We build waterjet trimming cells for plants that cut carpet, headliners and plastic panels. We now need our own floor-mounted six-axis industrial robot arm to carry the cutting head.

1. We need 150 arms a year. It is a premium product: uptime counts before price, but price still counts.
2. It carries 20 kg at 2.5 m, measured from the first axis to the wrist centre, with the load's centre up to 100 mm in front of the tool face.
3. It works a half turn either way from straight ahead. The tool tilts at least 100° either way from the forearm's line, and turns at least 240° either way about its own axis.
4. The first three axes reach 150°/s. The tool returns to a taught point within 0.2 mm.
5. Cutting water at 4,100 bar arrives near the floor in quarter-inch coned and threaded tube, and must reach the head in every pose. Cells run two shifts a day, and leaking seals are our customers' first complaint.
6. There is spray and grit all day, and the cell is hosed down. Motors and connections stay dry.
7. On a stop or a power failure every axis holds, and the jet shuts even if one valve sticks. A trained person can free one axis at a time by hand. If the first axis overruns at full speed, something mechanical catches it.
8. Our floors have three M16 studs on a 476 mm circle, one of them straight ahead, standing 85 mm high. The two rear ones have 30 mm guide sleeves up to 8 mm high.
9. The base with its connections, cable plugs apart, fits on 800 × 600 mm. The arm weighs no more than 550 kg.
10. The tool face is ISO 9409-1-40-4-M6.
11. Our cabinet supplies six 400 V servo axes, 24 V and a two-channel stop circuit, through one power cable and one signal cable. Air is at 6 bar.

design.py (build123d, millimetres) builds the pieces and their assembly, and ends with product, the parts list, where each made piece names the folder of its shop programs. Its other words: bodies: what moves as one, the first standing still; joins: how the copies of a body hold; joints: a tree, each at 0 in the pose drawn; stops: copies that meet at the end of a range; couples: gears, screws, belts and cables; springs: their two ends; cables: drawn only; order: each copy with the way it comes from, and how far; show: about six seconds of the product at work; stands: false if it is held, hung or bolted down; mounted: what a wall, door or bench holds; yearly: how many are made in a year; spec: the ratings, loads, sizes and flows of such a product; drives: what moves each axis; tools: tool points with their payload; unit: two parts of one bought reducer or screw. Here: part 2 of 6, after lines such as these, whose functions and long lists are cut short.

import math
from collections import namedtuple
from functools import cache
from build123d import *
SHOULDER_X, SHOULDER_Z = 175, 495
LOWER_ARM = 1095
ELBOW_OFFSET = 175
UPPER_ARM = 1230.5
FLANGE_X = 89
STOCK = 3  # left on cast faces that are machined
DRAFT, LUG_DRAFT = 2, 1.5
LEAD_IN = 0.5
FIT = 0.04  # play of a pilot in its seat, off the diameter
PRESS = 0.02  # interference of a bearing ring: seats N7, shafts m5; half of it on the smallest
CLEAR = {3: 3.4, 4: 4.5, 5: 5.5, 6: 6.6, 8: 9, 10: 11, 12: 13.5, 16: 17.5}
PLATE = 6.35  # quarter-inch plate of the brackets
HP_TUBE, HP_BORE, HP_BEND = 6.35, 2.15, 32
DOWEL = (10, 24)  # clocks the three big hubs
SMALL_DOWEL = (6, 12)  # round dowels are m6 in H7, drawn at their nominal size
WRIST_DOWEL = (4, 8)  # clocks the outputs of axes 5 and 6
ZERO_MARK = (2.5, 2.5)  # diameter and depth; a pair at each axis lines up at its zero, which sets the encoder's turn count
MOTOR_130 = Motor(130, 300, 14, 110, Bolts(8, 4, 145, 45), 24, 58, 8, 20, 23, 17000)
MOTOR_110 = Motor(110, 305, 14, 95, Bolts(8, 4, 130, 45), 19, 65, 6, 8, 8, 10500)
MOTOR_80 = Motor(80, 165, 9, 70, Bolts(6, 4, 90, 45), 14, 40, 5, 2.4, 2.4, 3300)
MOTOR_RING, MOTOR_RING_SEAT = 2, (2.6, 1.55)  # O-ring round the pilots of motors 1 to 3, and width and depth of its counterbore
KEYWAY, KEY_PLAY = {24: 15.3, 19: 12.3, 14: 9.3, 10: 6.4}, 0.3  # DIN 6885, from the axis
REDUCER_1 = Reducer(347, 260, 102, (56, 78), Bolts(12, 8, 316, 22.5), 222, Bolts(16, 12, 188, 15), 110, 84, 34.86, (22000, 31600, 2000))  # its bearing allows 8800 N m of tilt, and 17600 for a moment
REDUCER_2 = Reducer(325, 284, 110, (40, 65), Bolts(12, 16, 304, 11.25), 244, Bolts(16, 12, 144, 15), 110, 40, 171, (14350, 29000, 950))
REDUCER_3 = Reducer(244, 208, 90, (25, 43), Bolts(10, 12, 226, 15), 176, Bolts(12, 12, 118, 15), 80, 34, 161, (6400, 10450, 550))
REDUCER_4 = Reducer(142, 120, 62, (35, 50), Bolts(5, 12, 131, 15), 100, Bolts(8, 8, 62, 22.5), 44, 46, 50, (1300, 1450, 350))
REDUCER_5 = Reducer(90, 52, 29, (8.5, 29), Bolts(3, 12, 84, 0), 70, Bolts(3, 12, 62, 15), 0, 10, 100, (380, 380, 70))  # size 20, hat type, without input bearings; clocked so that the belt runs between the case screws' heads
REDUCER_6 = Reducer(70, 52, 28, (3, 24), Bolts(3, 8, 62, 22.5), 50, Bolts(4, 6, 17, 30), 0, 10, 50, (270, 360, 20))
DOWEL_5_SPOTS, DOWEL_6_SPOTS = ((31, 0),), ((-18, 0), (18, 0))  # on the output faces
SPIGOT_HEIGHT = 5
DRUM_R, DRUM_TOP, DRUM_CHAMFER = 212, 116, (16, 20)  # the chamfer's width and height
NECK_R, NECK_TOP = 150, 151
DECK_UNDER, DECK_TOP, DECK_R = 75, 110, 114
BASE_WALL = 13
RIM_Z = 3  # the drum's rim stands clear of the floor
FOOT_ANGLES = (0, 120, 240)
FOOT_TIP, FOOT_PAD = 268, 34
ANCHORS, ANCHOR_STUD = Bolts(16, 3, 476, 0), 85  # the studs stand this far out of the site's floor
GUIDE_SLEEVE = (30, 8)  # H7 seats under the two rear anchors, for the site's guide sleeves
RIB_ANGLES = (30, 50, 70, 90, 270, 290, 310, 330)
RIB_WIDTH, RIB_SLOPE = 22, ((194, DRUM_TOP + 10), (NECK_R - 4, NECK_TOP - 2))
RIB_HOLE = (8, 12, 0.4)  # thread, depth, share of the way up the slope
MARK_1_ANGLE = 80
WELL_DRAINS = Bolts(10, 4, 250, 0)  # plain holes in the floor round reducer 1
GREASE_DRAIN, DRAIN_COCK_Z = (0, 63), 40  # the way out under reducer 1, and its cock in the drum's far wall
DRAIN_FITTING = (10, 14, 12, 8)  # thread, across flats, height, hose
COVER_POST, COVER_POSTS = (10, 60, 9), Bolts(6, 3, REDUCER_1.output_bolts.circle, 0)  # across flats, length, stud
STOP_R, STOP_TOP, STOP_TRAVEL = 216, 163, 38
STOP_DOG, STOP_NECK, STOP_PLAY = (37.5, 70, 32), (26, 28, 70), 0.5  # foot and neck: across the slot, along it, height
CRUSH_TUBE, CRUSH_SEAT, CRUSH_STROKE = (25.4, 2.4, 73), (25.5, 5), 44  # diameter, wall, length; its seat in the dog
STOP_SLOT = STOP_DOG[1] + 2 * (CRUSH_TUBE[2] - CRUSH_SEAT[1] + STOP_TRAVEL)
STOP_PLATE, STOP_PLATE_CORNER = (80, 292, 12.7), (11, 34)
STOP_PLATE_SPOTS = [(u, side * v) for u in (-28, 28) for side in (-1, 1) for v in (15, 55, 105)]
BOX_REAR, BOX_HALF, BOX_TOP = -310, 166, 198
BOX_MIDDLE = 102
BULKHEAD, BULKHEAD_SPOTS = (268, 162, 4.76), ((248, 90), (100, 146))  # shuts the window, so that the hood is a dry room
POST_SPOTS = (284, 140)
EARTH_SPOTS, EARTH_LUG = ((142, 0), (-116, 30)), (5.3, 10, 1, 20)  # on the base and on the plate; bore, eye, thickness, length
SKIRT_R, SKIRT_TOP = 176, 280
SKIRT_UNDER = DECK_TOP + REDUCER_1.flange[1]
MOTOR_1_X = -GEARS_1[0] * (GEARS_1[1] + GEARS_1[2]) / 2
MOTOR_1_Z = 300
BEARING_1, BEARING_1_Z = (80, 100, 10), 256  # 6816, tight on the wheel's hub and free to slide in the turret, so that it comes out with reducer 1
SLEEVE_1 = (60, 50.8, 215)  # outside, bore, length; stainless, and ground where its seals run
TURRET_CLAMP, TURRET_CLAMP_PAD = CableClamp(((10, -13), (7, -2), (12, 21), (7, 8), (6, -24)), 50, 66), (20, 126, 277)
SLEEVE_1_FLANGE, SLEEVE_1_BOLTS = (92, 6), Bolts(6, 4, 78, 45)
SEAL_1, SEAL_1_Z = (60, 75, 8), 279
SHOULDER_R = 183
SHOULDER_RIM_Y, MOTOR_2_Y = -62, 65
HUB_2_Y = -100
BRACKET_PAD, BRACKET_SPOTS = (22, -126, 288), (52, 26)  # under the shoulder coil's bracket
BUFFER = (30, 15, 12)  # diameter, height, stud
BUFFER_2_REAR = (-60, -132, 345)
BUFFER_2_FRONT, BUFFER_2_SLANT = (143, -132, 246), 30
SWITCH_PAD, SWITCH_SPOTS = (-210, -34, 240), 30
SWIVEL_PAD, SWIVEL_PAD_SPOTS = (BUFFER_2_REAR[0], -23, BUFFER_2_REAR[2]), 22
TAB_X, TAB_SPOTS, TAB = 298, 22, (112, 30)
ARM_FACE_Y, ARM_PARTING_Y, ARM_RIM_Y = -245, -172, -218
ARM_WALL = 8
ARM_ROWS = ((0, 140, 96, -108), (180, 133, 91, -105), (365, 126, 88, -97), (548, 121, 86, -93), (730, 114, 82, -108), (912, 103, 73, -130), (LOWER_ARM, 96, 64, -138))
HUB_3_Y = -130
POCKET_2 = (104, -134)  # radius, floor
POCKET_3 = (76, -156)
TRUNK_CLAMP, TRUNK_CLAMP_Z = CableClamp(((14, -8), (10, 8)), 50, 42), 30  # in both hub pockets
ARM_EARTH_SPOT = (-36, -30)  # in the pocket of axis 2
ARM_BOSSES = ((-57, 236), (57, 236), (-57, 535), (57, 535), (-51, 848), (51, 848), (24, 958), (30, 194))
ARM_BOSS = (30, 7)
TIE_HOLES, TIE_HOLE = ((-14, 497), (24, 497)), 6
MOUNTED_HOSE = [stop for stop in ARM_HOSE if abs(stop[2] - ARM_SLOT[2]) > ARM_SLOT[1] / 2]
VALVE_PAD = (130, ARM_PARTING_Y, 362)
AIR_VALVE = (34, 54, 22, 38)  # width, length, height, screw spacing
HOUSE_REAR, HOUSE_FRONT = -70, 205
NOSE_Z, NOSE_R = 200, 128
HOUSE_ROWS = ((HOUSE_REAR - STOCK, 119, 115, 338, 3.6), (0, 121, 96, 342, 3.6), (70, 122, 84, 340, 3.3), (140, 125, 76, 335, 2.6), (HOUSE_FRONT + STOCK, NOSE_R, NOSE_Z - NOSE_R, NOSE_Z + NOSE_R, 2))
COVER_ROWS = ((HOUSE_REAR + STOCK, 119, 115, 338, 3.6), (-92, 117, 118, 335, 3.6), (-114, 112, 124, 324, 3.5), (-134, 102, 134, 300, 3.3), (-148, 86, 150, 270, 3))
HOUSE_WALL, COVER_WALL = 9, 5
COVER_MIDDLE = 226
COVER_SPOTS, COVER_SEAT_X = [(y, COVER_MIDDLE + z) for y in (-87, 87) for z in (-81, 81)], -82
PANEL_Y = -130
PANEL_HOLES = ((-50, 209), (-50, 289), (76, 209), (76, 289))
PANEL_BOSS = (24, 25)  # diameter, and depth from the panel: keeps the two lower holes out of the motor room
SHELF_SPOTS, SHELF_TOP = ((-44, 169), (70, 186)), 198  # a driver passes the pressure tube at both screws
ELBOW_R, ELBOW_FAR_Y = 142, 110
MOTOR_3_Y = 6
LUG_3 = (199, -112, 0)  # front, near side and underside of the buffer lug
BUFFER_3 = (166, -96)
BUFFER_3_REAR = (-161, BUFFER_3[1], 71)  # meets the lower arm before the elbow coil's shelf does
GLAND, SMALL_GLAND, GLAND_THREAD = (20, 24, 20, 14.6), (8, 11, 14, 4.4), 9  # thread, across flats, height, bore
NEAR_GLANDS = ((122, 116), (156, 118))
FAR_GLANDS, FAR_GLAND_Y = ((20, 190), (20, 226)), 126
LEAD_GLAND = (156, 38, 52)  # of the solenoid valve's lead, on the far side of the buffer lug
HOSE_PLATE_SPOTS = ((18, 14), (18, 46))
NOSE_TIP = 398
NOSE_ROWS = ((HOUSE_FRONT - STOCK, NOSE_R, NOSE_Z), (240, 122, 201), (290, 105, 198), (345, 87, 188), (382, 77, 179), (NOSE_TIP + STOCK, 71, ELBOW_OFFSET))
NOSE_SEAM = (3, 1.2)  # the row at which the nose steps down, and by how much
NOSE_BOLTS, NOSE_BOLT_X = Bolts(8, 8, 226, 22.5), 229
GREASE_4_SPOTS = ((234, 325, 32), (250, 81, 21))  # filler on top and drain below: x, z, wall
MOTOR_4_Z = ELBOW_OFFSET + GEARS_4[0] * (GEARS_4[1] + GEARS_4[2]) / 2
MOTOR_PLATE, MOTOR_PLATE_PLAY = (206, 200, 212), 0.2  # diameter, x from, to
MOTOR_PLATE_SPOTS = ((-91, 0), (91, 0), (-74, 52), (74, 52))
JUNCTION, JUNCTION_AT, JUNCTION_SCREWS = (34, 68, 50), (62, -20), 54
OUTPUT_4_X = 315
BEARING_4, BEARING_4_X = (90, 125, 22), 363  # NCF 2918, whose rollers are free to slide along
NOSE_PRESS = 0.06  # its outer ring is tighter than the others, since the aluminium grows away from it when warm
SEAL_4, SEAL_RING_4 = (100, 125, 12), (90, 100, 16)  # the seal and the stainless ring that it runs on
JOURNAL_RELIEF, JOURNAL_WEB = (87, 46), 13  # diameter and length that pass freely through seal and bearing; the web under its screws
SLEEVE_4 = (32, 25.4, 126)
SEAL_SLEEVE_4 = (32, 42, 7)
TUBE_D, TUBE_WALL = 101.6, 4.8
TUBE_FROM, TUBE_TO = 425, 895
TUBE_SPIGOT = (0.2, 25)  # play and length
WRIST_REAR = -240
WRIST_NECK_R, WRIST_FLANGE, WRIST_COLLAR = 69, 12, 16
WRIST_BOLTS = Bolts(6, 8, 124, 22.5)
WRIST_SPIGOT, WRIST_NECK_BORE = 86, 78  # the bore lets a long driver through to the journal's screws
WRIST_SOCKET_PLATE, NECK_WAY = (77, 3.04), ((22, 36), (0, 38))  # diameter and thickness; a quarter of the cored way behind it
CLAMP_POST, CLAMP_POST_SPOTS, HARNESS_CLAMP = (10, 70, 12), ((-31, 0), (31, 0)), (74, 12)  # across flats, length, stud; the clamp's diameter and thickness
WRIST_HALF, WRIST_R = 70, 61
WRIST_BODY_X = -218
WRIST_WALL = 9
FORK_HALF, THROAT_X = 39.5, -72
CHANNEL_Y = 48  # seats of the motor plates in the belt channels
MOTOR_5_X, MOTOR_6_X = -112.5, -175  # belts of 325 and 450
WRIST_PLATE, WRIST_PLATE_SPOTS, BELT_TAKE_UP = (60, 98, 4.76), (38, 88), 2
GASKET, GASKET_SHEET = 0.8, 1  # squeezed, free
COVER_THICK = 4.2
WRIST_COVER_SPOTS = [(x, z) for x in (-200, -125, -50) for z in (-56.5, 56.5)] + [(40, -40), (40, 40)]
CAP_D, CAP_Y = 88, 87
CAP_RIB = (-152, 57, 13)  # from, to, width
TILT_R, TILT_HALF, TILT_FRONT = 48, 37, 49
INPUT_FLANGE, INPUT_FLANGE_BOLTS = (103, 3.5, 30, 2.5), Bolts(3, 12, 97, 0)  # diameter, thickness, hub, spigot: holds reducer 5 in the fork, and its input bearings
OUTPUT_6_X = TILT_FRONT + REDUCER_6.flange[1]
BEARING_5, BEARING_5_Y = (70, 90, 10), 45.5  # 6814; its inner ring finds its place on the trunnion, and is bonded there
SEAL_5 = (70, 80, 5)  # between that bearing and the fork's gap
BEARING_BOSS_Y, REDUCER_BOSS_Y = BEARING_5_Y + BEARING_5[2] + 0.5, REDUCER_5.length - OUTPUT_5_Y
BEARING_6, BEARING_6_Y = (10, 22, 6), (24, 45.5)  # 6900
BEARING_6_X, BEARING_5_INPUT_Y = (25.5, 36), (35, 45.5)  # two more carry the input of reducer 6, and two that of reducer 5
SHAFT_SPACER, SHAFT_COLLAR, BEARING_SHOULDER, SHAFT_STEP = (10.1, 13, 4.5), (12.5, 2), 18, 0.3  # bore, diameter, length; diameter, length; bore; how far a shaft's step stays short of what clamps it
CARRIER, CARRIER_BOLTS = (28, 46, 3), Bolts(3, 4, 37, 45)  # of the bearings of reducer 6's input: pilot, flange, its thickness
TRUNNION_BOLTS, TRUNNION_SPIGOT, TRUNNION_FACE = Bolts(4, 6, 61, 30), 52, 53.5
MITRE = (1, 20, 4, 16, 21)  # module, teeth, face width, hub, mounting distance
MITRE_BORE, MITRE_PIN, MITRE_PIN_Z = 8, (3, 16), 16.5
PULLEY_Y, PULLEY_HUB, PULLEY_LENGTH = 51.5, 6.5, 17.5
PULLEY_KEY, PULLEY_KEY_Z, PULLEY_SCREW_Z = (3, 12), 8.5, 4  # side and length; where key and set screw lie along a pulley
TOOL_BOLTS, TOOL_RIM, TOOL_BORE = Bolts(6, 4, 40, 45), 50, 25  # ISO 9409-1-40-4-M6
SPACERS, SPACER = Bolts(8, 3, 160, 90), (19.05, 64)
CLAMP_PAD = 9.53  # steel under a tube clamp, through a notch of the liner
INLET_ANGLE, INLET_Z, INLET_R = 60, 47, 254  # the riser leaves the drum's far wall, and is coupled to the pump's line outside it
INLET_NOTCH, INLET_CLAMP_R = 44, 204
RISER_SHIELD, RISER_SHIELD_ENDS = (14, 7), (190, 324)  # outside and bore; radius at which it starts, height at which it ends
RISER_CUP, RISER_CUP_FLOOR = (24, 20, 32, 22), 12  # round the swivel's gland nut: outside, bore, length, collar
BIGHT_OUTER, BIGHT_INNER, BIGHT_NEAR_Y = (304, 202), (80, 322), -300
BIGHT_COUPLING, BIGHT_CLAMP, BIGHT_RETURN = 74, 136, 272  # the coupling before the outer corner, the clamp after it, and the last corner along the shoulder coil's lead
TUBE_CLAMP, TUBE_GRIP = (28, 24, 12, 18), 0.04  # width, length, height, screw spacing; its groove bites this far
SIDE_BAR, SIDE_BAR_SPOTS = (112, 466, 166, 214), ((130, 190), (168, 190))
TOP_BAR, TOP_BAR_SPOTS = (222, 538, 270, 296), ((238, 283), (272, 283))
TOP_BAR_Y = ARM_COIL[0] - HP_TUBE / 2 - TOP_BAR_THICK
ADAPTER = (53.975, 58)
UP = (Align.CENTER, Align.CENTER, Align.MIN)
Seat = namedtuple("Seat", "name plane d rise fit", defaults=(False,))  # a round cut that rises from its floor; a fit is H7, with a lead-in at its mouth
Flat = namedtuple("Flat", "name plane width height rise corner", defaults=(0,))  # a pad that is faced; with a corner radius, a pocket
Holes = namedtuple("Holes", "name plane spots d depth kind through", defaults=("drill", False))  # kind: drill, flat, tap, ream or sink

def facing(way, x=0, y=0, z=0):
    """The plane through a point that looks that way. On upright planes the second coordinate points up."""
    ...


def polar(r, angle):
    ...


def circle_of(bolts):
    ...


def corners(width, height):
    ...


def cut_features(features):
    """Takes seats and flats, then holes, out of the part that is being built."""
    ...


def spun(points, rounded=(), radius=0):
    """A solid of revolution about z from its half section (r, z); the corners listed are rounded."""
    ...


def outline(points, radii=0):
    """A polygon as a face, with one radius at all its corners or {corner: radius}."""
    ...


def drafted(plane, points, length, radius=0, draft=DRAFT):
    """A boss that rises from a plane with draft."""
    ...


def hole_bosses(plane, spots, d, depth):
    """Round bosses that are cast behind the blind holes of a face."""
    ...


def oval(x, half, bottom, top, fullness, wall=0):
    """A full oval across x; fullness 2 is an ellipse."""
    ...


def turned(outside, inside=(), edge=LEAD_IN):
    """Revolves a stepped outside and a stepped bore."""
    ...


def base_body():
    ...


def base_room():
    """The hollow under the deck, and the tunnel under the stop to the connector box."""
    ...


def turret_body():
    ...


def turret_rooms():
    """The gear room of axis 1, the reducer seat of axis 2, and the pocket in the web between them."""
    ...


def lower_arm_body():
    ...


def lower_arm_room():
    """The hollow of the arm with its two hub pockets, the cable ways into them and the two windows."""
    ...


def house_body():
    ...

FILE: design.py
@cache
def house_rooms():
    """The motor room of axis 4, the reducer seat of axis 3, and the well of motor 3."""
    with BuildPart() as room:
        add(Solid.make_loft([oval(*row, wall=HOUSE_WALL) for row in HOUSE_ROWS]))
        with Locations((HOUSE_REAR + 18, 0, 0)):
            Box(HOUSE_FRONT - HOUSE_REAR - 42, 400, 900, align=(Align.MIN, Align.CENTER, Align.CENTER), mode=Mode.INTERSECT)
        extrude(facing("+Y", y=LUG_3[1] + 20) * outline([(-120, 22), (26 - HOUSE_FRONT, 22), (26 - HOUSE_FRONT, 160), (-120, 160)], 8), 118)
        add(facing("+Y") * spun([(0, -200), (ELBOW_R - 5, -200), (ELBOW_R - 5, -78), (ELBOW_R - 14, -66), (ELBOW_R - 14, 200), (0, 200)]), mode=Mode.SUBTRACT)
        x, half, bottom, top, fullness = HOUSE_ROWS[0]
        extrude(Face(oval(HOUSE_REAR + 24, half, bottom + 8, top, fullness, wall=24)), 64, dir=(-1, 0, 0))
        with Locations(facing("+X", HOUSE_FRONT - 40, 0, NOSE_Z)):
            Cylinder(MOTOR_PLATE[0] / 2 - 2, 80, align=UP)
        add(hole_bosses(PANEL_FACE, PANEL_HOLES[::2], *PANEL_BOSS), mode=Mode.SUBTRACT)
    flange, bore, pilot = HUB_3_Y + REDUCER_3.flange[1] - STOCK, REDUCER_3.pilot / 2 - STOCK, MOTOR_110.pilot / 2 - STOCK
    rim, floor = REDUCER_3.outside / 2 + 4, MOTOR_3_Y + STOCK
    seat = spun([(0, -160), (rim - 2, -160), (rim, flange), (bore, flange), (bore, -40), (92, -22), (pilot, -22), (pilot, floor), (84, floor), (88, floor - 6), (114, floor - 6), (118, ELBOW_FAR_Y), (117, 150), (0, 150)], (5, 10), 8)
    return room.part, facing("+Y") * seat


def scallops(x, way, r, spots=COVER_SPOTS, middle=COVER_MIDDLE, length=90, draft=DRAFT):
    """At each screw of the cover or the nose a round-ended slot that opens outward and widens along x."""
    planes = [Plane((x, y, z), x_dir=(0, y, z - middle), z_dir=(way, 0, 0)) for y, z in spots]
    return [drafted(plane, [(-r, -r), (40, -r), (40, r), (-r, r)], length, {0: r - 1, 3: r - 1}, -draft) for plane in planes]


@cache
def cover_body():
    with BuildPart() as body:
        add(Solid.make_loft([oval(*row) for row in COVER_ROWS]))
        add(scallops(COVER_SEAT_X - STOCK + 1, -1, 8.5), mode=Mode.SUBTRACT)
    return body.part


@cache
def cover_room():
    face, *size = COVER_ROWS[0]
    rows = [COVER_ROWS[0], *((x + 0.8 * k, *rest) for k, (x, *rest) in enumerate(COVER_ROWS[1:-1])), (COVER_ROWS[-1][0] + COVER_WALL + 1, 91, 144, 280, 3.1)]
    with BuildPart() as room:
        add(Solid.make_loft([oval(*row, wall=COVER_WALL + 0.5 * k) for k, row in enumerate(rows)]))
        add(Solid.make_loft([oval(face, *size, wall=COVER_WALL), oval(face + 24, *size, wall=COVER_WALL + 2)]), clean=False)
        add(scallops(face, -1, 13.5), mode=Mode.SUBTRACT, clean=False)
        add(scallops(face, 1, 13.5), mode=Mode.SUBTRACT, clean=False)
    return room.part


@cache
def nose_body():
    seam, step = NOSE_SEAM
    with BuildPart() as body:
        for rows, less in ((NOSE_ROWS[:seam + 1], 0), (NOSE_ROWS[seam:], step)):
            add(Solid.make_loft([Wire.make_circle(r - less, facing("+X", x, 0, z)) for x, r, z in rows]))
        add(drafted(facing("+X", HOUSE_FRONT - STOCK), [(50, TOP_BAR[2] - 4), (TOP_BAR_Y + STOCK + 2, TOP_BAR[2] - 4), (TOP_BAR_Y + STOCK + 2, TOP_BAR[3] + 2), (50, TOP_BAR[3] + 2)], 86, 3, 1.5))
        spots = [(y, NOSE_Z + z) for y, z in circle_of(NOSE_BOLTS)]
        add(scallops(NOSE_BOLT_X + STOCK, 1, 10.5, spots, NOSE_Z, NOSE_TIP - NOSE_BOLT_X + STOCK, LUG_DRAFT), mode=Mode.SUBTRACT)
    return body.part


@cache
def nose_room():
    """The room of the axis 4 gears, reducer and journal."""
    seat, pilot = OUTPUT_4_X - REDUCER_4.flange[0] - STOCK, REDUCER_4.pilot / 2
    gears = REDUCER_4.outside / 2 + 3
    with BuildPart() as room:
        add(facing("+X", z=ELBOW_OFFSET) * spun([(0, 160), (gears - 1, 160), (gears + 1, HOUSE_FRONT - STOCK), (gears, seat), (pilot - STOCK, seat), (pilot - STOCK, 289), (pilot + 3, 296), (pilot + 3, 346), (55, 355), (53, 440), (0, 440)]))
        add(facing("+X", z=MOTOR_4_Z) * spun([(0, 160), (41, 160), (43, HOUSE_FRONT - STOCK), (42, 247), (0, 247)], (3,), 5))
        add(facing("+X", z=NOSE_Z + 6) * spun([(0, 170), (74, 170), (75, HOUSE_FRONT - STOCK), (75, 232), (86, 244), (86, 274), (0, 274)], (5,), 6))
        add(Solid.make_loft([Wire.make_circle(r, facing("+X", x, 0, z)) for x, r, z in ((300, 70, 190), (308, 82, 198), (344, 71, 189), (352, 58, 178))], ruled=True))
    return room.part


# ---------------------------------------------------------------- wrist housing
def wrist_outline(inset=0, rear=WRIST_BODY_X, corner=10):
    """Side view of the wrist housing: a round nose about axis 5 and parallel edges back to the neck."""
    r = WRIST_R - inset
    with BuildSketch() as sketch:
        with BuildLine():
            Polyline((0, r), (rear + inset, r), (rear + inset, -r), (0, -r))
            ThreePointArc((0, -r), (r, 0), (0, r))
        make_face()
        fillet(sketch.vertices().group_by(Axis.X)[0], corner)
    return sketch.face()


@cache
def wrist_body():
    with BuildPart() as body:
        side = Plane.XZ * wrist_outline(-2, corner=12)
        add([Solid.extrude_taper(side, (0, -WRIST_HALF - STOCK, 0), 1.5), Solid.extrude_taper(-side, (0, WRIST_HALF + STOCK, 0), 1.5)])
        collar = [oval(x, WRIST_NECK_R, -WRIST_NECK_R, WRIST_NECK_R, 2) for x in (WRIST_REAR - STOCK, WRIST_REAR + WRIST_COLLAR)]
        add(Solid.make_loft([*collar, oval(WRIST_BODY_X + 12, WRIST_HALF - 2, -WRIST_R + 1, WRIST_R - 1, 4)], ruled=True))
    return body.part


@cache
def wrist_room():
    """The fork's gap, the two belt channels, the motor bay and the cable way through the neck."""
    floor = CHANNEL_Y + STOCK
    with BuildPart() as room:
        extrude(Pos(0, 0, -95) * outline([(THROAT_X, -FORK_HALF), (95, -FORK_HALF), (95, FORK_HALF), (THROAT_X, FORK_HALF)], {0: 5, 3: 5}), 190)
        for side in (-1, 1):
            extrude(Pos(0, side * floor, 0) * (Plane.XZ * wrist_outline(WRIST_WALL, corner=5)), 50, dir=(0, side, 0))
        for way, boss, bore in (("-Y", REDUCER_BOSS_Y + STOCK, REDUCER_5.outside), ("+Y", BEARING_BOSS_Y, SEAL_5[1])):
            with Locations(facing(way).offset(floor - 1)):
                Cylinder(WRIST_R - WRIST_WALL + 2, boss - floor + 1, align=UP, mode=Mode.SUBTRACT)
            with Locations(facing(way)):
                Cylinder(bore / 2 - STOCK, boss + 5, align=UP)
        extrude(facing("-Y", -144, 60) * outline(corners(128, 76), 2), 120)
        extrude(facing("-Y", -151, 35) * outline(corners(140, 100), 8), 70)
        (y, z), crown = NECK_WAY
        extrude(facing("-X", -215) * outline([(y, z), crown, (-y, z), (-y, -z), (0, -crown[1]), (y, -z)], 3), 60)
    return room.part


@cache
def wrist_cover_body():
    """Lies on z = 0 with its cap up."""
    start, end, width = CAP_RIB
    top = CAP_Y - WRIST_HALF - GASKET
    with BuildPart() as body:
        add(Solid.extrude_taper(Pos(0, 0, -STOCK) * wrist_outline(), (0, 0, COVER_THICK + STOCK), DRAFT))
        add(spun([(0, 1), (CAP_D / 2, 1), (CAP_D / 2 - 1.5, top), (0, top)], (2,), 5))
        add(drafted(facing("+Z", (start + end) / 2, 0, 1), corners(end - start, width), top - 6, 5, 5))
    return body.part


def wrist_cover_room():
    roof = CAP_Y - WRIST_HALF - GASKET - 7
    return spun([(0, -22), (CAP_D / 2 - 8, -22), (CAP_D / 2 - 7, -STOCK), (CAP_D / 2 - 9, roof), (0, roof)], (3,), 4)


# ---------------------------------------------------------------- machining of the castings
def tapped(name, plane, bolts, depth, through=False):
    return Holes(name, plane, circle_of(bolts), bolts.size, depth, "tap", through)


def cleared(name, plane, bolts, depth):
    return Holes(name, plane, circle_of(bolts), CLEAR[bolts.size], depth, "drill", True)


def dowel_hole(plane, bolts, dowel=DOWEL):
    return Holes("dowel hole", plane, [(0, bolts.circle / 2)], dowel[0], dowel[1] / 2 + 1, "ream")


def pair(spacing, upright=False):
    return [(0, -spacing / 2), (0, spacing / 2)] if upright else [(-spacing / 2, 0), (spacing / 2, 0)]


def zero_mark(plane):
    return Holes("zero mark", plane, [(0, 0)], *ZERO_MARK)


def outward(r, angle, z):
    """The plane that looks away from axis 1."""
    return Plane((*polar(r, angle), z), x_dir=(*polar(1, angle + 90), 0), z_dir=(*polar(1, angle), 0))


def on_a_rib(angle):
    (r0, z0), (r1, z1) = RIB_SLOPE
    return Plane((*polar(r0 + (r1 - r0) * RIB_HOLE[2], angle), z0 + (z1 - z0) * RIB_HOLE[2]), z_dir=(*polar(z1 - z0, angle), r0 - r1))


def clamp_holes(name, plane, clamp, depth=12, through=False):
    return Holes(name, plane, pair(clamp.spacing), 6, depth, "tap", through)


def motor_seats(axis, face, m):
    """The counterbore of a motor's O-ring."""
    width, depth = MOTOR_RING_SEAT
    return Seat(f"O-ring seat of motor {axis}", face.offset(-depth), m.pilot + 2 * width, depth + 0.3), Seat(f"pilot of motor {axis}", face.offset(-8), m.pilot, 8 - depth, True)


def flipped(spots):
    """The same spots on a plane that looks the other way."""
    return [(-u, v) for u, v in spots]


DECK = facing("+Z", z=DECK_TOP)
DECK_BELOW = facing("-Z", z=DECK_UNDER)
BOX_FACE = facing("-X", BOX_REAR, 0, BOX_MIDDLE)
STOP_FACE = facing("+Z", -STOP_R, 0, STOP_TOP)
STOP_FLOOR = STOP_FACE.offset(-STOP_DOG[2] - STOP_PLAY)
INLET_CLAMP_FACE = Plane((*polar(INLET_CLAMP_R, INLET_ANGLE), INLET_Z + HP_TUBE / 2), x_dir=(*polar(1, INLET_ANGLE + 90), 0), z_dir=(0, 0, -1))
DRAIN_COCK_FACE = outward(DRUM_R, 90, DRAIN_COCK_Z)
BULKHEAD_SCREWS = [spot for spots in BULKHEAD_SPOTS for spot in corners(*spots)]
BASE_CUTS = [
    *(Seat("sole of a foot", facing("-Z", *polar(228, angle), 0), 116, STOCK + 1) for angle in FOOT_ANGLES),
    Seat("underside of the deck", DECK_BELOW, REDUCER_1.output, STOCK + 1),
    Flat("notch of the riser", INLET_CLAMP_FACE, INLET_NOTCH, 40, INLET_Z + HP_TUBE / 2 - RIM_Z + 1, 10),
    *(Seat("seat of a guide sleeve", facing("-Z", *spot, GUIDE_SLEEVE[1]), *GUIDE_SLEEVE, True) for spot in circle_of(ANCHORS)[1:]),
    Seat("deck", DECK, 2 * DECK_R + 6, STOCK + 1),
    Seat("pilot of reducer 1", DECK.offset(-SPIGOT_HEIGHT - 1), REDUCER_1.spigot, SPIGOT_HEIGHT + 1, True),
    Seat("bore of the cable sleeve", facing("+Z", z=DECK_UNDER - 1), SLEEVE_1[0] + 0.3, DECK_TOP - DECK_UNDER),
    *(Seat("seat of an anchor", facing("+Z", *spot, FOOT_PAD), 34, STOCK + 1) for spot in circle_of(ANCHORS)),
    Flat("face of the connector box", BOX_FACE, 2 * BOX_HALF + 16, BOX_TOP + 10, 8),
    Flat("face of the stop", facing("+Z", 6 - STOP_R, 0, STOP_TOP), STOP_PLATE[0] + 14, STOP_PLATE[1] + 6, STOCK + 1, 10),
    Flat("slot of the stop dog", STOP_FLOOR.rotated((0, 0, 90)), STOP_SLOT, STOP_DOG[0] + STOP_PLAY, STOP_DOG[2] + 2 * STOP_PLAY, 6),
    cleared("anchor holes", facing("+Z", z=FOOT_PAD), ANCHORS, FOOT_PAD),
    cleared("bolts of reducer 1", DECK, REDUCER_1.output_bolts, DECK_TOP - DECK_UNDER),
    dowel_hole(DECK, REDUCER_1.output_bolts),
    tapped("sleeve screws", DECK_BELOW, SLEEVE_1_BOLTS, DECK_TOP - DECK_UNDER - SPIGOT_HEIGHT - 1, True),
    Holes("hood posts", BOX_FACE, corners(*POST_SPOTS), 6, 11, "tap"),
    Holes("earth screw", BOX_FACE, EARTH_SPOTS[:1], 5, 10, "tap"),
    Holes("bulkhead screws", BOX_FACE, BULKHEAD_SCREWS, 5, 10, "tap"),
    tapped("cover posts", DECK_BELOW, COVER_POSTS, 11),
    Holes("stop plate screws", STOP_FACE, STOP_PLATE_SPOTS, 8, 16, "tap"),
    Holes("drain of the slot", STOP_FLOOR, pair(STOP_SLOT - 16, True), 8, 14, "drill", True),
    Holes("drains of the well", DECK, circle_of(WELL_DRAINS), WELL_DRAINS.size, 24, "drill", True),
    Holes("grease drain", DECK, [GREASE_DRAIN], DRAIN_FITTING[0], DECK_TOP - DECK_UNDER, "tap", True),
    Holes("drain cock", DRAIN_COCK_FACE, [(0, 0)], DRAIN_FITTING[0], BASE_WALL + 2, "tap", True),
    Holes("tube clamp screws", INLET_CLAMP_FACE, pair(TUBE_CLAMP[3]), 5, 11, "tap"),
    *(Holes("hole in a rib", on_a_rib(angle), [(0, 0)], *RIB_HOLE[:2], "tap") for angle in RIB_ANGLES),
    zero_mark(outward(NECK_R + 0.5, MARK_1_ANGLE, NECK_TOP - 5)),
]

SKIRT_FACE = facing("-Z", z=SKIRT_UNDER)
MOTOR_1_FACE = facing("+Z", MOTOR_1_X, 0, MOTOR_1_Z)
REDUCER_2_SEAT = facing("-Y", SHOULDER_X, HUB_2_Y + REDUCER_2.flange[1], SHOULDER_Z)
MOTOR_2_FACE = facing("+Y", SHOULDER_X, MOTOR_2_Y, SHOULDER_Z)
BRACKET_FACE = facing("+Z", *BRACKET_PAD)
SWITCH_FACE = facing("-X", *SWITCH_PAD)
TAB_FACE = facing("+Y", TAB_X, MOTOR_2_Y, SHOULDER_Z)
REAR_BUFFER_FACE = facing("+Z", *BUFFER_2_REAR)
FRONT_BUFFER_FACE = Plane(BUFFER_2_FRONT, z_dir=Vector(1, 0, 0).rotate(Axis.Z, -LUG_DRAFT).rotate(Axis.Y, -BUFFER_2_SLANT))
SWIVEL_FACE, TURRET_CLAMP_FACE = facing("+Z", *SWIVEL_PAD), facing("+Z", *TURRET_CLAMP_PAD)
BIGHT_Y = SHOULDER_RIM_Y - CLAMP_PAD - HP_TUBE / 2
BIGHT_WAY = (Vector(BIGHT_INNER[0], 0, BIGHT_INNER[1]) - Vector(BIGHT_OUTER[0], 0, BIGHT_OUTER[1])).normalized()
BIGHT_CLAMP_FACE = Plane(Vector(BIGHT_OUTER[0], SHOULDER_RIM_Y, BIGHT_OUTER[1]) + BIGHT_WAY * BIGHT_CLAMP, x_dir=BIGHT_WAY.rotate(Axis.Y, 90), z_dir=(0, -1, 0))
GREASE_1 = Holes("grease plugs of axis 1", facing("+Z", z=SKIRT_TOP - 0.5), [(-30, 105), (-68, 85)], 10, 22, "tap", True)
GREASE_2 = Holes("grease plugs of axis 2", MOTOR_2_FACE, pair(168, True), 10, 28, "tap", True)
TURRET_CUTS = [
    Seat("flange face of reducer 1", SKIRT_FACE, 2 * SKIRT_R + 6, STOCK + 1),
    Seat("bore of reducer 1", SKIRT_FACE.offset(-28), REDUCER_1.pilot, 28, True),
    Seat("seat of the wheel's bearing", facing("-Z", z=BEARING_1_Z + BEARING_1[2] + 1), BEARING_1[1], BEARING_1[2], True),
    Seat("seal seat", facing("-Z", z=SEAL_1_Z + SEAL_1[2]), SEAL_1[1], SEAL_1_Z + SEAL_1[2] - BEARING_1_Z - BEARING_1[2] - 1, True),
    Flat("face of motor 1", facing("+Z", MOTOR_1_X - 2, 0, MOTOR_1_Z), 132, 140, 7),
    *motor_seats(1, MOTOR_1_FACE, MOTOR_110),
    Flat("bracket pad", BRACKET_FACE, 112, 72, 10, 10),
    Flat("rear buffer pad", REAR_BUFFER_FACE, 56, 52, 9, 10),
    Flat("swivel pad", SWIVEL_FACE, 56, 104, 9, 10),
    Flat("cable clamp pad", TURRET_CLAMP_FACE, 92, 28, 4, 10),
    Seat("flange face of reducer 2", REDUCER_2_SEAT, REDUCER_2.outside + 4, STOCK + 1),
    Seat("bore of reducer 2", REDUCER_2_SEAT.offset(-47), REDUCER_2.pilot, 47, True),
    Seat("face of motor 2", MOTOR_2_FACE, 300, STOCK + 1),
    *motor_seats(2, MOTOR_2_FACE, MOTOR_130),
    Flat("switch bracket pad", facing("-X", SWITCH_PAD[0], 0, 254), 140, 112, 6),
    tapped("case bolts of reducer 1", SKIRT_FACE, REDUCER_1.case_bolts, 26),
    tapped("bolts of motor 1", MOTOR_1_FACE, MOTOR_110.bolts, 18),
    tapped("case bolts of reducer 2", REDUCER_2_SEAT, REDUCER_2.case_bolts, 23),
    tapped("bolts of motor 2", MOTOR_2_FACE, MOTOR_130.bolts, 18),
    Holes("bracket screws", BRACKET_FACE, corners(*BRACKET_SPOTS), 8, 16, "tap"),
    Holes("rear buffer", REAR_BUFFER_FACE, [(0, 0)], 8, 15, "tap"),
    Holes("front buffer", FRONT_BUFFER_FACE, [(0, 0)], 8, 15, "tap"),
    Holes("switch bracket screws", SWITCH_FACE, pair(SWITCH_SPOTS), 6, 11, "tap"),
    Holes("tab screws", TAB_FACE, pair(TAB_SPOTS), 6, 12, "tap"),
    Holes("swivel plate screws", SWIVEL_FACE, pair(SWIVEL_PAD_SPOTS, True), 6, 12, "tap"),
    clamp_holes("cable clamp screws", TURRET_CLAMP_FACE, TURRET_CLAMP),
    Holes("tube clamp screws", BIGHT_CLAMP_FACE, pair(TUBE_CLAMP[3]), 5, 11, "tap"),
    zero_mark(outward(SKIRT_R, MARK_1_ANGLE, 210)),
    zero_mark(facing("-Y", SHOULDER_X - SHOULDER_R + 9, SHOULDER_RIM_Y, SHOULDER_Z)),
    GREASE_1,
    GREASE_2,
]

HUB_2_FACE, HUB_3_FACE = facing("+Y", 0, HUB_2_Y), facing("+Y", 0, HUB_3_Y, LOWER_ARM)
POCKET_2_FLOOR, POCKET_3_FLOOR = facing("-Y", 0, POCKET_2[1]), facing("-Y", 0, POCKET_3[1], LOWER_ARM)
VALVE_FACE = facing("+X", *VALVE_PAD)
TRUNK_CLAMP_FACES = [facing("-Y", 0, POCKET_2[1], TRUNK_CLAMP_Z), facing("-Y", 0, POCKET_3[1], LOWER_ARM - TRUNK_CLAMP_Z)]

LOWER_ARM_CUTS = [
    Seat("hub face of axis 2", HUB_2_FACE, 260, STOCK + 1),
    Seat("pilot of axis 2", HUB_2_FACE.offset(-SPIGOT_HEIGHT - 1), REDUCER_2.spigot, SPIGOT_HEIGHT + 1, True),
    Seat("hub face of axis 3", HUB_3_FACE, 184, STOCK + 1),
    Seat("pilot of axis 3", HUB_3_FACE.offset(-SPIGOT_HEIGHT - 1), REDUCER_3.spigot, SPIGOT_HEIGHT + 1, True),
    Seat("bolt seat of axis 2", POCKET_2_FLOOR, 172, STOCK + 1),
    Seat("bolt seat of axis 3", POCKET_3_FLOOR, 138, STOCK + 1),
    Flat("valve pad", VALVE_FACE, 46, 66, 14),
    cleared("bolts of axis 2", HUB_2_FACE, REDUCER_2.output_bolts, HUB_2_Y - POCKET_2[1]),
    cleared("bolts of axis 3", HUB_3_FACE, REDUCER_3.output_bolts, HUB_3_Y - POCKET_3[1]),
    dowel_hole(HUB_2_FACE, REDUCER_2.output_bolts),
    dowel_hole(HUB_3_FACE, REDUCER_3.output_bolts),
    Holes("equipment bosses", facing("-Y", y=ARM_FACE_Y - ARM_BOSS[1]), ARM_BOSSES, 8, ARM_BOSS[1] + ARM_WALL + 1, "tap", True),
    Holes("valve screws", VALVE_FACE, pair(AIR_VALVE[3], True), 4, 16, "tap", True),
    *(clamp_holes("trunk clamp screws", face, TRUNK_CLAMP) for face in TRUNK_CLAMP_FACES),
    Holes("earth screw", POCKET_2_FLOOR, [ARM_EARTH_SPOT], 5, 10, "tap"),
    Holes("tie holes", facing("-Y", y=ARM_FACE_Y), [*TIE_HOLES, *((x, z) for x, y, z, heading in MOUNTED_HOSE)], TIE_HOLE, ARM_WALL + 1, "drill", True),
    *(zero_mark(facing("-X", 1 - half, inner - 24, z)) for z, half, face, inner in (ARM_ROWS[0], ARM_ROWS[-1])),
]

REDUCER_3_SEAT = facing("-Y", y=HUB_3_Y + REDUCER_3.flange[1])
MOTOR_3_FACE = facing("+Y", y=MOTOR_3_Y)
PANEL_FACE = facing("-Y", y=PANEL_Y)
NOSE_SEAT = facing("+X", HOUSE_FRONT, 0, NOSE_Z)
COVER_SEAT = facing("-X", HOUSE_REAR)
BUFFER_3_FACE = facing("-Z", *BUFFER_3, LUG_3[2])
BUFFER_3_REAR_FACE = Plane(BUFFER_3_REAR, z_dir=Vector(0, 0, -1).rotate(Axis.X, -LUG_DRAFT))
HOSE_FACE = facing("+X", LUG_3[0])
NEAR_GLAND_FACE, FAR_GLAND_FACE = facing("-Y", y=LUG_3[1]), facing("+Y", y=FAR_GLAND_Y)
LEAD_GLAND_FACE = facing("+Y", *LEAD_GLAND)
GREASE_3 = Holes("grease plugs of axis 3", MOTOR_3_FACE, pair(146), 10, 29, "tap", True)
HOUSE_CUTS = [
    Flat("side panel", facing("-Y", 66, PANEL_Y, 226), 276, 176, STOCK + 2),
    Seat("flange face of reducer 3", REDUCER_3_SEAT, REDUCER_3.outside + 4, STOCK + 1),
    Seat("bore of reducer 3", REDUCER_3_SEAT.offset(-49), REDUCER_3.pilot, 49, True),
    *(Seat("gland seat", facing("-Y", x, LUG_3[1], z), 32, STOCK + 3) for x, z in NEAR_GLANDS),
    Seat("face of motor 3", MOTOR_3_FACE, 178, STOCK + 1),
    *motor_seats(3, MOTOR_3_FACE, MOTOR_110),
    Flat("gland pad", facing("+Y", FAR_GLANDS[0][0], FAR_GLAND_Y, 208), 50, 86, STOCK + 1),
    Seat("seat of the lead gland", LEAD_GLAND_FACE, 32, 3.5),
    Seat("nose face", NOSE_SEAT, 2 * NOSE_R + 6, STOCK + 1),
    Seat("pilot of the motor plate", facing("+X", MOTOR_PLATE[1] - 0.5, 0, NOSE_Z), MOTOR_PLATE[0], HOUSE_FRONT - MOTOR_PLATE[1] + 0.5, True),
    Flat("hose plate pad", facing("+X", LUG_3[0], 16, 26), 60, 76, 6, 10),
    Flat("cover face", facing("-X", HOUSE_REAR, 0, COVER_MIDDLE), 244, 232, 22, 60),
    Seat("buffer seat", BUFFER_3_FACE, BUFFER[0] + 4, 7),
    tapped("case bolts of reducer 3", REDUCER_3_SEAT, REDUCER_3.case_bolts, 24),
    tapped("bolts of motor 3", MOTOR_3_FACE, MOTOR_110.bolts, 18),
    tapped("nose bolts", NOSE_SEAT, NOSE_BOLTS, 18),
    Holes("cover screws", COVER_SEAT, COVER_SPOTS, 6, 11, "tap"),
    Holes("equipment holes", PANEL_FACE, PANEL_HOLES, 10, 12, "tap"),
    Holes("shelf and side bar screws", PANEL_FACE, SHELF_SPOTS + SIDE_BAR_SPOTS, 8, 24, "tap", True),
    Holes("near glands", NEAR_GLAND_FACE, NEAR_GLANDS, 20, 14, "tap"),
    Holes("cable ways", NEAR_GLAND_FACE, NEAR_GLANDS, 17, 75, "drill", True),
    Holes("far glands", FAR_GLAND_FACE, flipped(FAR_GLANDS), 20, 18, "tap", True),
    Holes("lead gland", LEAD_GLAND_FACE, [(0, 0)], SMALL_GLAND[0], 14, "tap", True),
    Holes("hose plate screws", HOSE_FACE, HOSE_PLATE_SPOTS, 6, 12, "tap"),
    Holes("buffer", BUFFER_3_FACE, [(0, 0)], 8, 15, "tap"),
    Holes("rear buffer", BUFFER_3_REAR_FACE, [(0, 0)], 8, 14, "tap"),
    Holes("nose dowels", NOSE_SEAT, pair(NOSE_BOLTS.circle), SMALL_DOWEL[0], SMALL_DOWEL[1] / 2 + 1, "ream"),
    zero_mark(facing("-Y", 10 - ELBOW_R, REDUCER_3_SEAT.origin.Y - STOCK - 14)),
    GREASE_3,
]

COVER_CUTS = [
    Flat("joint face", facing("+X", HOUSE_REAR, 0, COVER_MIDDLE), 246, 234, STOCK + 1),
    Holes("screw seats", facing("-X", COVER_SEAT_X - STOCK), COVER_SPOTS, 13, STOCK, "flat"),
    Holes("screw holes", facing("+X", HOUSE_REAR), COVER_SPOTS, CLEAR[6], HOUSE_REAR - COVER_SEAT_X, "drill", True),
]

NOSE_BACK = facing("-X", HOUSE_FRONT, 0, NOSE_Z)
PLATE_SEAT = facing("-X", MOTOR_PLATE[2], 0, NOSE_Z)
REDUCER_4_SEAT = facing("-X", OUTPUT_4_X - REDUCER_4.flange[0], 0, ELBOW_OFFSET)
TOP_BAR_FACE = facing("+Y", y=TOP_BAR_Y)
GREASE_4 = [Holes("grease plug of axis 4", facing(way, x, 0, z), [(0, 0)], 10, wall, "tap", True) for way, (x, z, wall) in zip(("+Z", "-Z"), GREASE_4_SPOTS)]
NOSE_CUTS = [
    Seat("joint face", NOSE_BACK, 312, STOCK + 1),
    Seat("seat of the motor plate", PLATE_SEAT, MOTOR_PLATE[0], MOTOR_PLATE[2] - HOUSE_FRONT, True),
    Seat("flange face of reducer 4", REDUCER_4_SEAT, REDUCER_4.outside + 2, STOCK + 1),
    Seat("bore of reducer 4", REDUCER_4_SEAT.offset(-13), REDUCER_4.pilot, 13, True),
    Seat("tip", facing("+X", NOSE_TIP, 0, ELBOW_OFFSET), 150, STOCK + 1),
    Seat("bearing and seal seat", facing("+X", BEARING_4_X, 0, ELBOW_OFFSET), BEARING_4[1] - NOSE_PRESS, NOSE_TIP - BEARING_4_X, True),
    Seat("bearing shoulder", facing("+X", BEARING_4_X - 16, 0, ELBOW_OFFSET), 116, 17),
    Flat("top bar pad", facing("+Y", 246, TOP_BAR_Y, 285), 112, 42, 7, 10),
    Holes("bolt seats", facing("+X", NOSE_BOLT_X + STOCK, 0, NOSE_Z), circle_of(NOSE_BOLTS), 18, STOCK, "flat"),
    cleared("nose bolts", NOSE_BACK, NOSE_BOLTS, NOSE_BOLT_X - HOUSE_FRONT),
    tapped("case screws of reducer 4", REDUCER_4_SEAT, REDUCER_4.case_bolts, 12),
    Holes("motor plate screws", PLATE_SEAT, MOTOR_PLATE_SPOTS, 6, 15, "tap"),
    Holes("top bar screws", TOP_BAR_FACE, flipped(TOP_BAR_SPOTS), 6, 12, "tap"),
    Holes("nose dowels", NOSE_BACK, pair(NOSE_BOLTS.circle), SMALL_DOWEL[0], SMALL_DOWEL[1] / 2 + 1, "ream"),
    zero_mark(facing("-Z", NOSE_TIP - 5, 0, ELBOW_OFFSET - NOSE_ROWS[-1][1])),
    *GREASE_4,
]

NECK_FACE = facing("-X", WRIST_REAR)
REDUCER_5_SEAT, NECK_FLOOR = facing("-Y", y=-REDUCER_BOSS_Y), NECK_FACE.offset(-SPIGOT_HEIGHT - 1)
MOTOR_5_SEAT, MOTOR_6_SEAT = facing("-Y", MOTOR_5_X, -CHANNEL_Y), facing("+Y", MOTOR_6_X, CHANNEL_Y)
NEAR_RIM, FAR_RIM = facing("-Y", y=-WRIST_HALF), facing("+Y", y=WRIST_HALF)
WRIST_CUTS = [
    Flat("near rim", facing("-Y", -80, -WRIST_HALF), 290, 130, STOCK + 1),
    Seat("flange face of reducer 5", REDUCER_5_SEAT, INPUT_FLANGE[0] + 1.4, WRIST_HALF - REDUCER_BOSS_Y + 0.5),
    Seat("bore of reducer 5", facing("-Y", y=2 - FORK_HALF), REDUCER_5.outside, REDUCER_BOSS_Y - FORK_HALF + 2, True),
    Flat("far rim", facing("+Y", -80, WRIST_HALF), 290, 130, STOCK + 1),
    Seat("bearing seat", facing("+Y", y=BEARING_5_Y), BEARING_5[1] - PRESS, BEARING_BOSS_Y - BEARING_5_Y, True),
    Seat("seal seat", facing("+Y", y=FORK_HALF - 1), SEAL_5[1], BEARING_5_Y - FORK_HALF + 1, True),
    *(Flat("motor plate seat", seat, WRIST_PLATE[0] + 2 * BELT_TAKE_UP + 1, WRIST_PLATE[1] + 3, STOCK + 1, 5) for seat in (MOTOR_5_SEAT, MOTOR_6_SEAT)),
    Seat("neck face", NECK_FACE, 2 * WRIST_NECK_R + 8, STOCK + 1),
    Seat("neck pilot", NECK_FLOOR, WRIST_SPIGOT, SPIGOT_HEIGHT + 1, True),
    tapped("flange screws of reducer 5", REDUCER_5_SEAT, INPUT_FLANGE_BOLTS, 10.5),
    *(Holes("motor plate screws", seat, corners(*WRIST_PLATE_SPOTS), 4, 14, "tap", True) for seat in (MOTOR_5_SEAT, MOTOR_6_SEAT)),
    Holes("near cover screws", NEAR_RIM, WRIST_COVER_SPOTS, 3, 9, "tap"),
    Holes("far cover screws", FAR_RIM, flipped(WRIST_COVER_SPOTS), 3, 9, "tap"),
    tapped("neck screws", NECK_FACE, WRIST_BOLTS, 15),
    Holes("clamp posts", NECK_FLOOR, CLAMP_POST_SPOTS, 6, 13, "tap", True),
    dowel_hole(NECK_FACE, WRIST_BOLTS, SMALL_DOWEL),
    zero_mark(facing("+Z", 0, -FORK_HALF - 6, WRIST_R + 1)),
]

WRIST_COVER_CUTS = [
    Flat("joint face", facing("-Z", -79), 286, 128, STOCK + 1),
    Holes("screw holes", facing("+Z", z=COVER_THICK), WRIST_COVER_SPOTS, CLEAR[3], COVER_THICK, "drill", True),
    Holes("countersinks", facing("+Z", z=COVER_THICK), WRIST_COVER_SPOTS, 6.8, 1.7, "sink"),
]


def machined(body, rooms, cuts):
    """A casting: its body, less its cored rooms, less what is machined."""
    with BuildPart() as part:
        add(body, clean=False)
        for room in rooms:
            add(room, mode=Mode.SUBTRACT, clean=False)
        cut_features(cuts)
    return part.part


def make_base():
    return machined(base_body(), [base_room()], BASE_CUTS)


def make_turret():
    return machined(turret_body(), turret_rooms(), TURRET_CUTS)


def make_lower_arm():
    return machined(lower_arm_body(), [lower_arm_room()], LOWER_ARM_CUTS)


def make_arm_house():
    return machined(house_body(), house_rooms(), HOUSE_CUTS)


def make_rear_cover():
    return machined(cover_body(), [cover_room()], COVER_CUTS)


def make_nose():
    return machined(nose_body(), [nose_room()], NOSE_CUTS)


def make_wrist_housing():
    return machined(wrist_body(), [wrist_room()], WRIST_CUTS)


def make_wrist_cover():
    return machined(wrist_cover_body(), [wrist_cover_room()], WRIST_COVER_CUTS)


# ---------------------------------------------------------------- turned pieces
Turned = namedtuple("Turned", "outside inside holes edge", defaults=((), (), LEAD_IN))  # steps (diameter, z from, z to)


def turned_part(piece):
    with BuildPart() as part:
        add(turned(piece.outside, piece.inside, piece.edge))
        cut_features(piece.holes)
    return part.part


def top(z):
    return facing("+Z", z=z)


SLEEVE_1_SIZES = Turned(
    [(SLEEVE_1_FLANGE[0], -SLEEVE_1_FLANGE[1], 0), (SLEEVE_1[0] - FIT, 0, SLEEVE_1[2])],
    [(SLEEVE_1[1], -SLEEVE_1_FLANGE[1], SLEEVE_1[2])],
    [cleared("flange screws", facing("-Z", z=-SLEEVE_1_FLANGE[1]), SLEEVE_1_BOLTS, SLEEVE_1_FLANGE[1])], 1)
SLEEVE_4_SIZES = Turned([(36, -3, 0), (SLEEVE_4[0], 0, SLEEVE_4[2])], [(SLEEVE_4[1], -3, SLEEVE_4[2])])

TUBE_BORE = TUBE_D - 2 * TUBE_WALL
JOURNAL_LENGTH = TUBE_FROM - OUTPUT_4_X
# The seats, faces and holes of the journal and the tube end are finished in line once the forearm is welded and straightened.
JOURNAL_SHOULDER = BEARING_4_X + BEARING_4[2] + SEAL_RING_4[2] - OUTPUT_4_X
JOURNAL_SIZES = Turned(
    [(JOURNAL_RELIEF[0], 0, JOURNAL_RELIEF[1]), (BEARING_4[0] + PRESS, JOURNAL_RELIEF[1], JOURNAL_SHOULDER), (TUBE_D, JOURNAL_SHOULDER, JOURNAL_LENGTH), (TUBE_BORE - TUBE_SPIGOT[0], JOURNAL_LENGTH, JOURNAL_LENGTH + TUBE_SPIGOT[1])],
    [(REDUCER_4.spigot, 0, JOURNAL_WEB), (WRIST_NECK_BORE, JOURNAL_WEB, JOURNAL_LENGTH + TUBE_SPIGOT[1])],
    [cleared("bolts of reducer 4", facing("-Z"), REDUCER_4.output_bolts, JOURNAL_WEB), dowel_hole(Plane((0, 0, 0), (-1, 0, 0), (0, 0, -1)), REDUCER_4.output_bolts, SMALL_DOWEL), zero_mark(facing("-Y", 0, -TUBE_D / 2, JOURNAL_SHOULDER + 5))])
TUBE_END_LENGTH = UPPER_ARM + WRIST_REAR - TUBE_TO
TUBE_END_LAND = TUBE_END_LENGTH - 30
TUBE_END_SIZES = Turned(
    [(TUBE_BORE - TUBE_SPIGOT[0], -TUBE_SPIGOT[1], 0), (TUBE_D, 0, TUBE_END_LENGTH - WRIST_FLANGE), (2 * WRIST_NECK_R, TUBE_END_LENGTH - WRIST_FLANGE, TUBE_END_LENGTH), (WRIST_SPIGOT - FIT, TUBE_END_LENGTH, TUBE_END_LENGTH + SPIGOT_HEIGHT)],
    [(84, -TUBE_SPIGOT[1], TUBE_END_LAND), (WRIST_NECK_BORE, TUBE_END_LAND, TUBE_END_LENGTH + SPIGOT_HEIGHT)],
    [cleared("wrist screws", top(TUBE_END_LENGTH), WRIST_BOLTS, WRIST_FLANGE), dowel_hole(top(TUBE_END_LENGTH), WRIST_BOLTS, SMALL_DOWEL)])

# The trunnion, the mitre shaft and the mitre gears count their z from the wrist centre.
TRUNNION_SIZES = Turned(
    [(TRUNNION_SPIGOT - FIT, BEARING_6_Y[0], TILT_HALF), (BEARING_5[0] - FIT, TILT_HALF, TRUNNION_FACE)],
    [(BEARING_6[1] - PRESS / 2, BEARING_6_Y[0], BEARING_6_Y[0] + BEARING_6[2]), (BEARING_SHOULDER, BEARING_6_Y[0] + BEARING_6[2], BEARING_6_Y[1]), (BEARING_6[1] - PRESS / 2, BEARING_6_Y[1], TRUNNION_FACE)],
    [cleared("trunnion screws", top(TRUNNION_FACE), TRUNNION_BOLTS, TRUNNION_FACE - TILT_HALF)], 0.3)
FLANGE_THREAD, INPUT_END = 8, PULLEY_Y + PULLEY_LENGTH - SHAFT_STEP
FLANGE_SCREW = Holes("belt flange screw", top(INPUT_END), [(0, 0)], 4, FLANGE_THREAD, "tap")
KEY_TOP = KEYWAY[BEARING_6[0]] - KEY_PLAY
KEY_SEAT = Flat("key seat", facing("+X", KEY_TOP - PULLEY_KEY[0], 0, PULLEY_Y + PULLEY_KEY_Z), *PULLEY_KEY, 2, 1.4)
PIN_HOLE = Holes("cross pin", facing("+X", MITRE_BORE / 2, 0, MITRE_PIN_Z), [(0, 0)], MITRE_PIN[0], MITRE_BORE, "ream", True)
MITRE_SHAFT_SIZES = Turned(
    [(MITRE_BORE - 0.02, 9, MITRE[4]), (SHAFT_COLLAR[0], MITRE[4], BEARING_6_Y[0]), (BEARING_6[0] + PRESS / 4, BEARING_6_Y[0], INPUT_END)], (), [FLANGE_SCREW, KEY_SEAT, PIN_HOLE], 0.3)
CUP_SCREW = Holes("set screw", facing("+X", RISER_CUP[3] / 2, 0, 5), [(0, 0)], 4, (RISER_CUP[3] - RISER_SHIELD[0]) / 2 + 0.5, "tap", True)
# Slackened, the cup slides down the shield and frees the nut
RISER_CUP_SIZES = Turned([(RISER_CUP[3], 0, 10), (RISER_CUP[0], 10, RISER_CUP[2])], [(RISER_SHIELD[0] + 0.2, 0, RISER_CUP_FLOOR), (RISER_CUP[1], RISER_CUP_FLOOR, RISER_CUP[2])], [CUP_SCREW])


def bearing_seats(first, second, end):
    """The bore of two 6900, one on each side of a shoulder."""
    seat, width = BEARING_6[1] - PRESS / 2, BEARING_6[2]
    return [(seat, first, first + width), (BEARING_SHOULDER, first + width, second), (seat, second, end)]


INPUT_FLANGE_FACE, CARRIER_FACE = REDUCER_BOSS_Y + INPUT_FLANGE[1], BEARING_6_X[1] + BEARING_6[2]
INPUT_FLANGE_SIZES = Turned(
    [(INPUT_FLANGE[2], BEARING_5_INPUT_Y[0], REDUCER_BOSS_Y - INPUT_FLANGE[3]), (REDUCER_5.pilot - FIT, REDUCER_BOSS_Y - INPUT_FLANGE[3], REDUCER_BOSS_Y), (INPUT_FLANGE[0], REDUCER_BOSS_Y, INPUT_FLANGE_FACE)],
    bearing_seats(*BEARING_5_INPUT_Y, INPUT_FLANGE_FACE),
    [cleared(name, top(INPUT_FLANGE_FACE), bolts, INPUT_FLANGE[1]) for name, bolts in (("fork screws", INPUT_FLANGE_BOLTS), ("screws of reducer 5", REDUCER_5.case_bolts))], 0.3)
CARRIER_SIZES = Turned(
    [(CARRIER[0] - FIT, BEARING_6_X[0], CARRIER_FACE - CARRIER[2]), (CARRIER[1], CARRIER_FACE - CARRIER[2], CARRIER_FACE)], bearing_seats(*BEARING_6_X, CARRIER_FACE),
    [cleared("carrier screws", top(CARRIER_FACE), CARRIER_BOLTS, CARRIER[2])], 0.3)
MITRE_SPACER = BEARING_6_Y[1] - BEARING_6_Y[0] - BEARING_6[2]  # as long as the trunnion's shoulder
SHAFT_SPACER_SIZES, MITRE_SPACER_SIZES = (Turned([(SHAFT_SPACER[1], 0, length)], [(SHAFT_SPACER[0], 0, length)], (), 0.2) for length in (SHAFT_SPACER[2], MITRE_SPACER))

TOOL_FLANGE_THICK = FLANGE_X - OUTPUT_6_X
TOOL_FLANGE_SIZES = Turned(
    [(57, -2.5, 4), (TOOL_RIM, 4, TOOL_FLANGE_THICK)],
    [(REDUCER_6.output + FIT, -2.5, 0), (8, 0, 4), (TOOL_BORE, 4, TOOL_FLANGE_THICK)],
    [tapped("tool screws", top(TOOL_FLANGE_THICK), TOOL_BOLTS, TOOL_FLANGE_THICK, True), dowel_hole(top(TOOL_FLANGE_THICK), TOOL_BOLTS, SMALL_DOWEL), cleared("screws of reducer 6", top(4), REDUCER_6.output_bolts, 4),
     Holes("dowels of reducer 6", facing("-Z"), DOWEL_6_SPOTS, WRIST_DOWEL[0], WRIST_DOWEL[1] / 2 + 1, "ream"), zero_mark(facing("+Y", 0, 28.5, 1.5))], 0.3)
ADAPTER_SIZES = Turned(
    [(TOOL_BORE - FIT, -3.5, 0), (ADAPTER[0] - 1, 0, ADAPTER[1]), (TOOL_BORE - FIT, ADAPTER[1], ADAPTER[1] + PLATE + 5)], (),
    [cleared("tool screws", facing("-Z"), TOOL_BOLTS, ADAPTER[1]), dowel_hole(Plane((0, 0, 0), (-1, 0, 0), (0, 0, -1)), TOOL_BOLTS, SMALL_DOWEL)])
SPACER_SIZES = Turned([(SPACER[0], 0, SPACER[1])], (), [Holes("plate screw", plane, [(0, 0)], 8, 18, "tap") for plane in (top(SPACER[1]), facing("-Z"))])

MOTOR_PLATE_THICK = MOTOR_PLATE[2] - MOTOR_PLATE[1]
PLATE_MOTOR, PLATE_SLEEVE = (0, MOTOR_4_Z - NOSE_Z), (0, ELBOW_OFFSET - NOSE_Z)
JUNCTION_SPOTS = [(-JUNCTION_AT[0], JUNCTION_AT[1] + v) for u, v in pair(JUNCTION_SCREWS, True)]
MOTOR_PLATE_SIZES = Turned(
    [(MOTOR_PLATE[0] - MOTOR_PLATE_PLAY, 0, MOTOR_PLATE_THICK)], (),
    [Seat("pilot of motor 4", facing("+Z", *PLATE_MOTOR, -1), MOTOR_80.pilot, MOTOR_PLATE_THICK + 1, True),
     Seat("seal seat", facing("+Z", *PLATE_SLEEVE, MOTOR_PLATE_THICK - SEAL_SLEEVE_4[2]), SEAL_SLEEVE_4[1], SEAL_SLEEVE_4[2], True),
     Seat("way of the cable sleeve", facing("+Z", *PLATE_SLEEVE, -1), SLEEVE_4[0] + 3, 7),
     tapped("bolts of motor 4", facing("+Z", *PLATE_MOTOR, MOTOR_PLATE_THICK), MOTOR_80.bolts, MOTOR_PLATE_THICK, True),
     Holes("plate screws", top(MOTOR_PLATE_THICK), MOTOR_PLATE_SPOTS, CLEAR[6], MOTOR_PLATE_THICK, "drill", True),
     Holes("junction screws", top(MOTOR_PLATE_THICK), JUNCTION_SPOTS, 4, MOTOR_PLATE_THICK, "tap", True)])


def make_axis_1_sleeve():
    return turned_part(SLEEVE_1_SIZES)


def make_axis_4_sleeve():
    return turned_part(SLEEVE_4_SIZES)


def make_tube_journal():
    return turned_part(JOURNAL_SIZES)


def make_tube_end():
    return turned_part(TUBE_END_SIZES)


def make_arm_tube():
    with BuildPart() as part:
        with BuildSketch():
            Circle(TUBE_D / 2)
            Circle(TUBE_BORE / 2, mode=Mode.SUBTRACT)
        extrude(amount=TUBE_TO - TUBE_FROM)
    return part.part


def make_trunnion():
    return turned_part(TRUNNION_SIZES)


def make_mitre_shaft():
    return turned_part(MITRE_SHAFT_SIZES)


def make_input_flange():
    return turned_part(INPUT_FLANGE_SIZES)


def make_bearing_carrier():
    return turned_part(CARRIER_SIZES)


def make_shaft_spacer():
    return turned_part(SHAFT_SPACER_SIZES)


def make_mitre_spacer():
    return turned_part(MITRE_SPACER_SIZES)


def make_riser_cup():
    return turned_part(RISER_CUP_SIZES)


def make_crush_tube():
    d, wall, length = CRUSH_TUBE
    return make_ring(d - 2 * wall, d, 0, length)


def make_tool_flange():
    return turned_part(TOOL_FLANGE_SIZES)


def make_tool_adapter():
    return turned_part(ADAPTER_SIZES)


def make_spacer():
    return turned_part(SPACER_SIZES)


def make_axis_4_motor_plate():
    return turned_part(MOTOR_PLATE_SIZES)


# ---------------------------------------------------------------- gears and pulleys
def tip_diameter(module, teeth):
    return module * (teeth + 2)
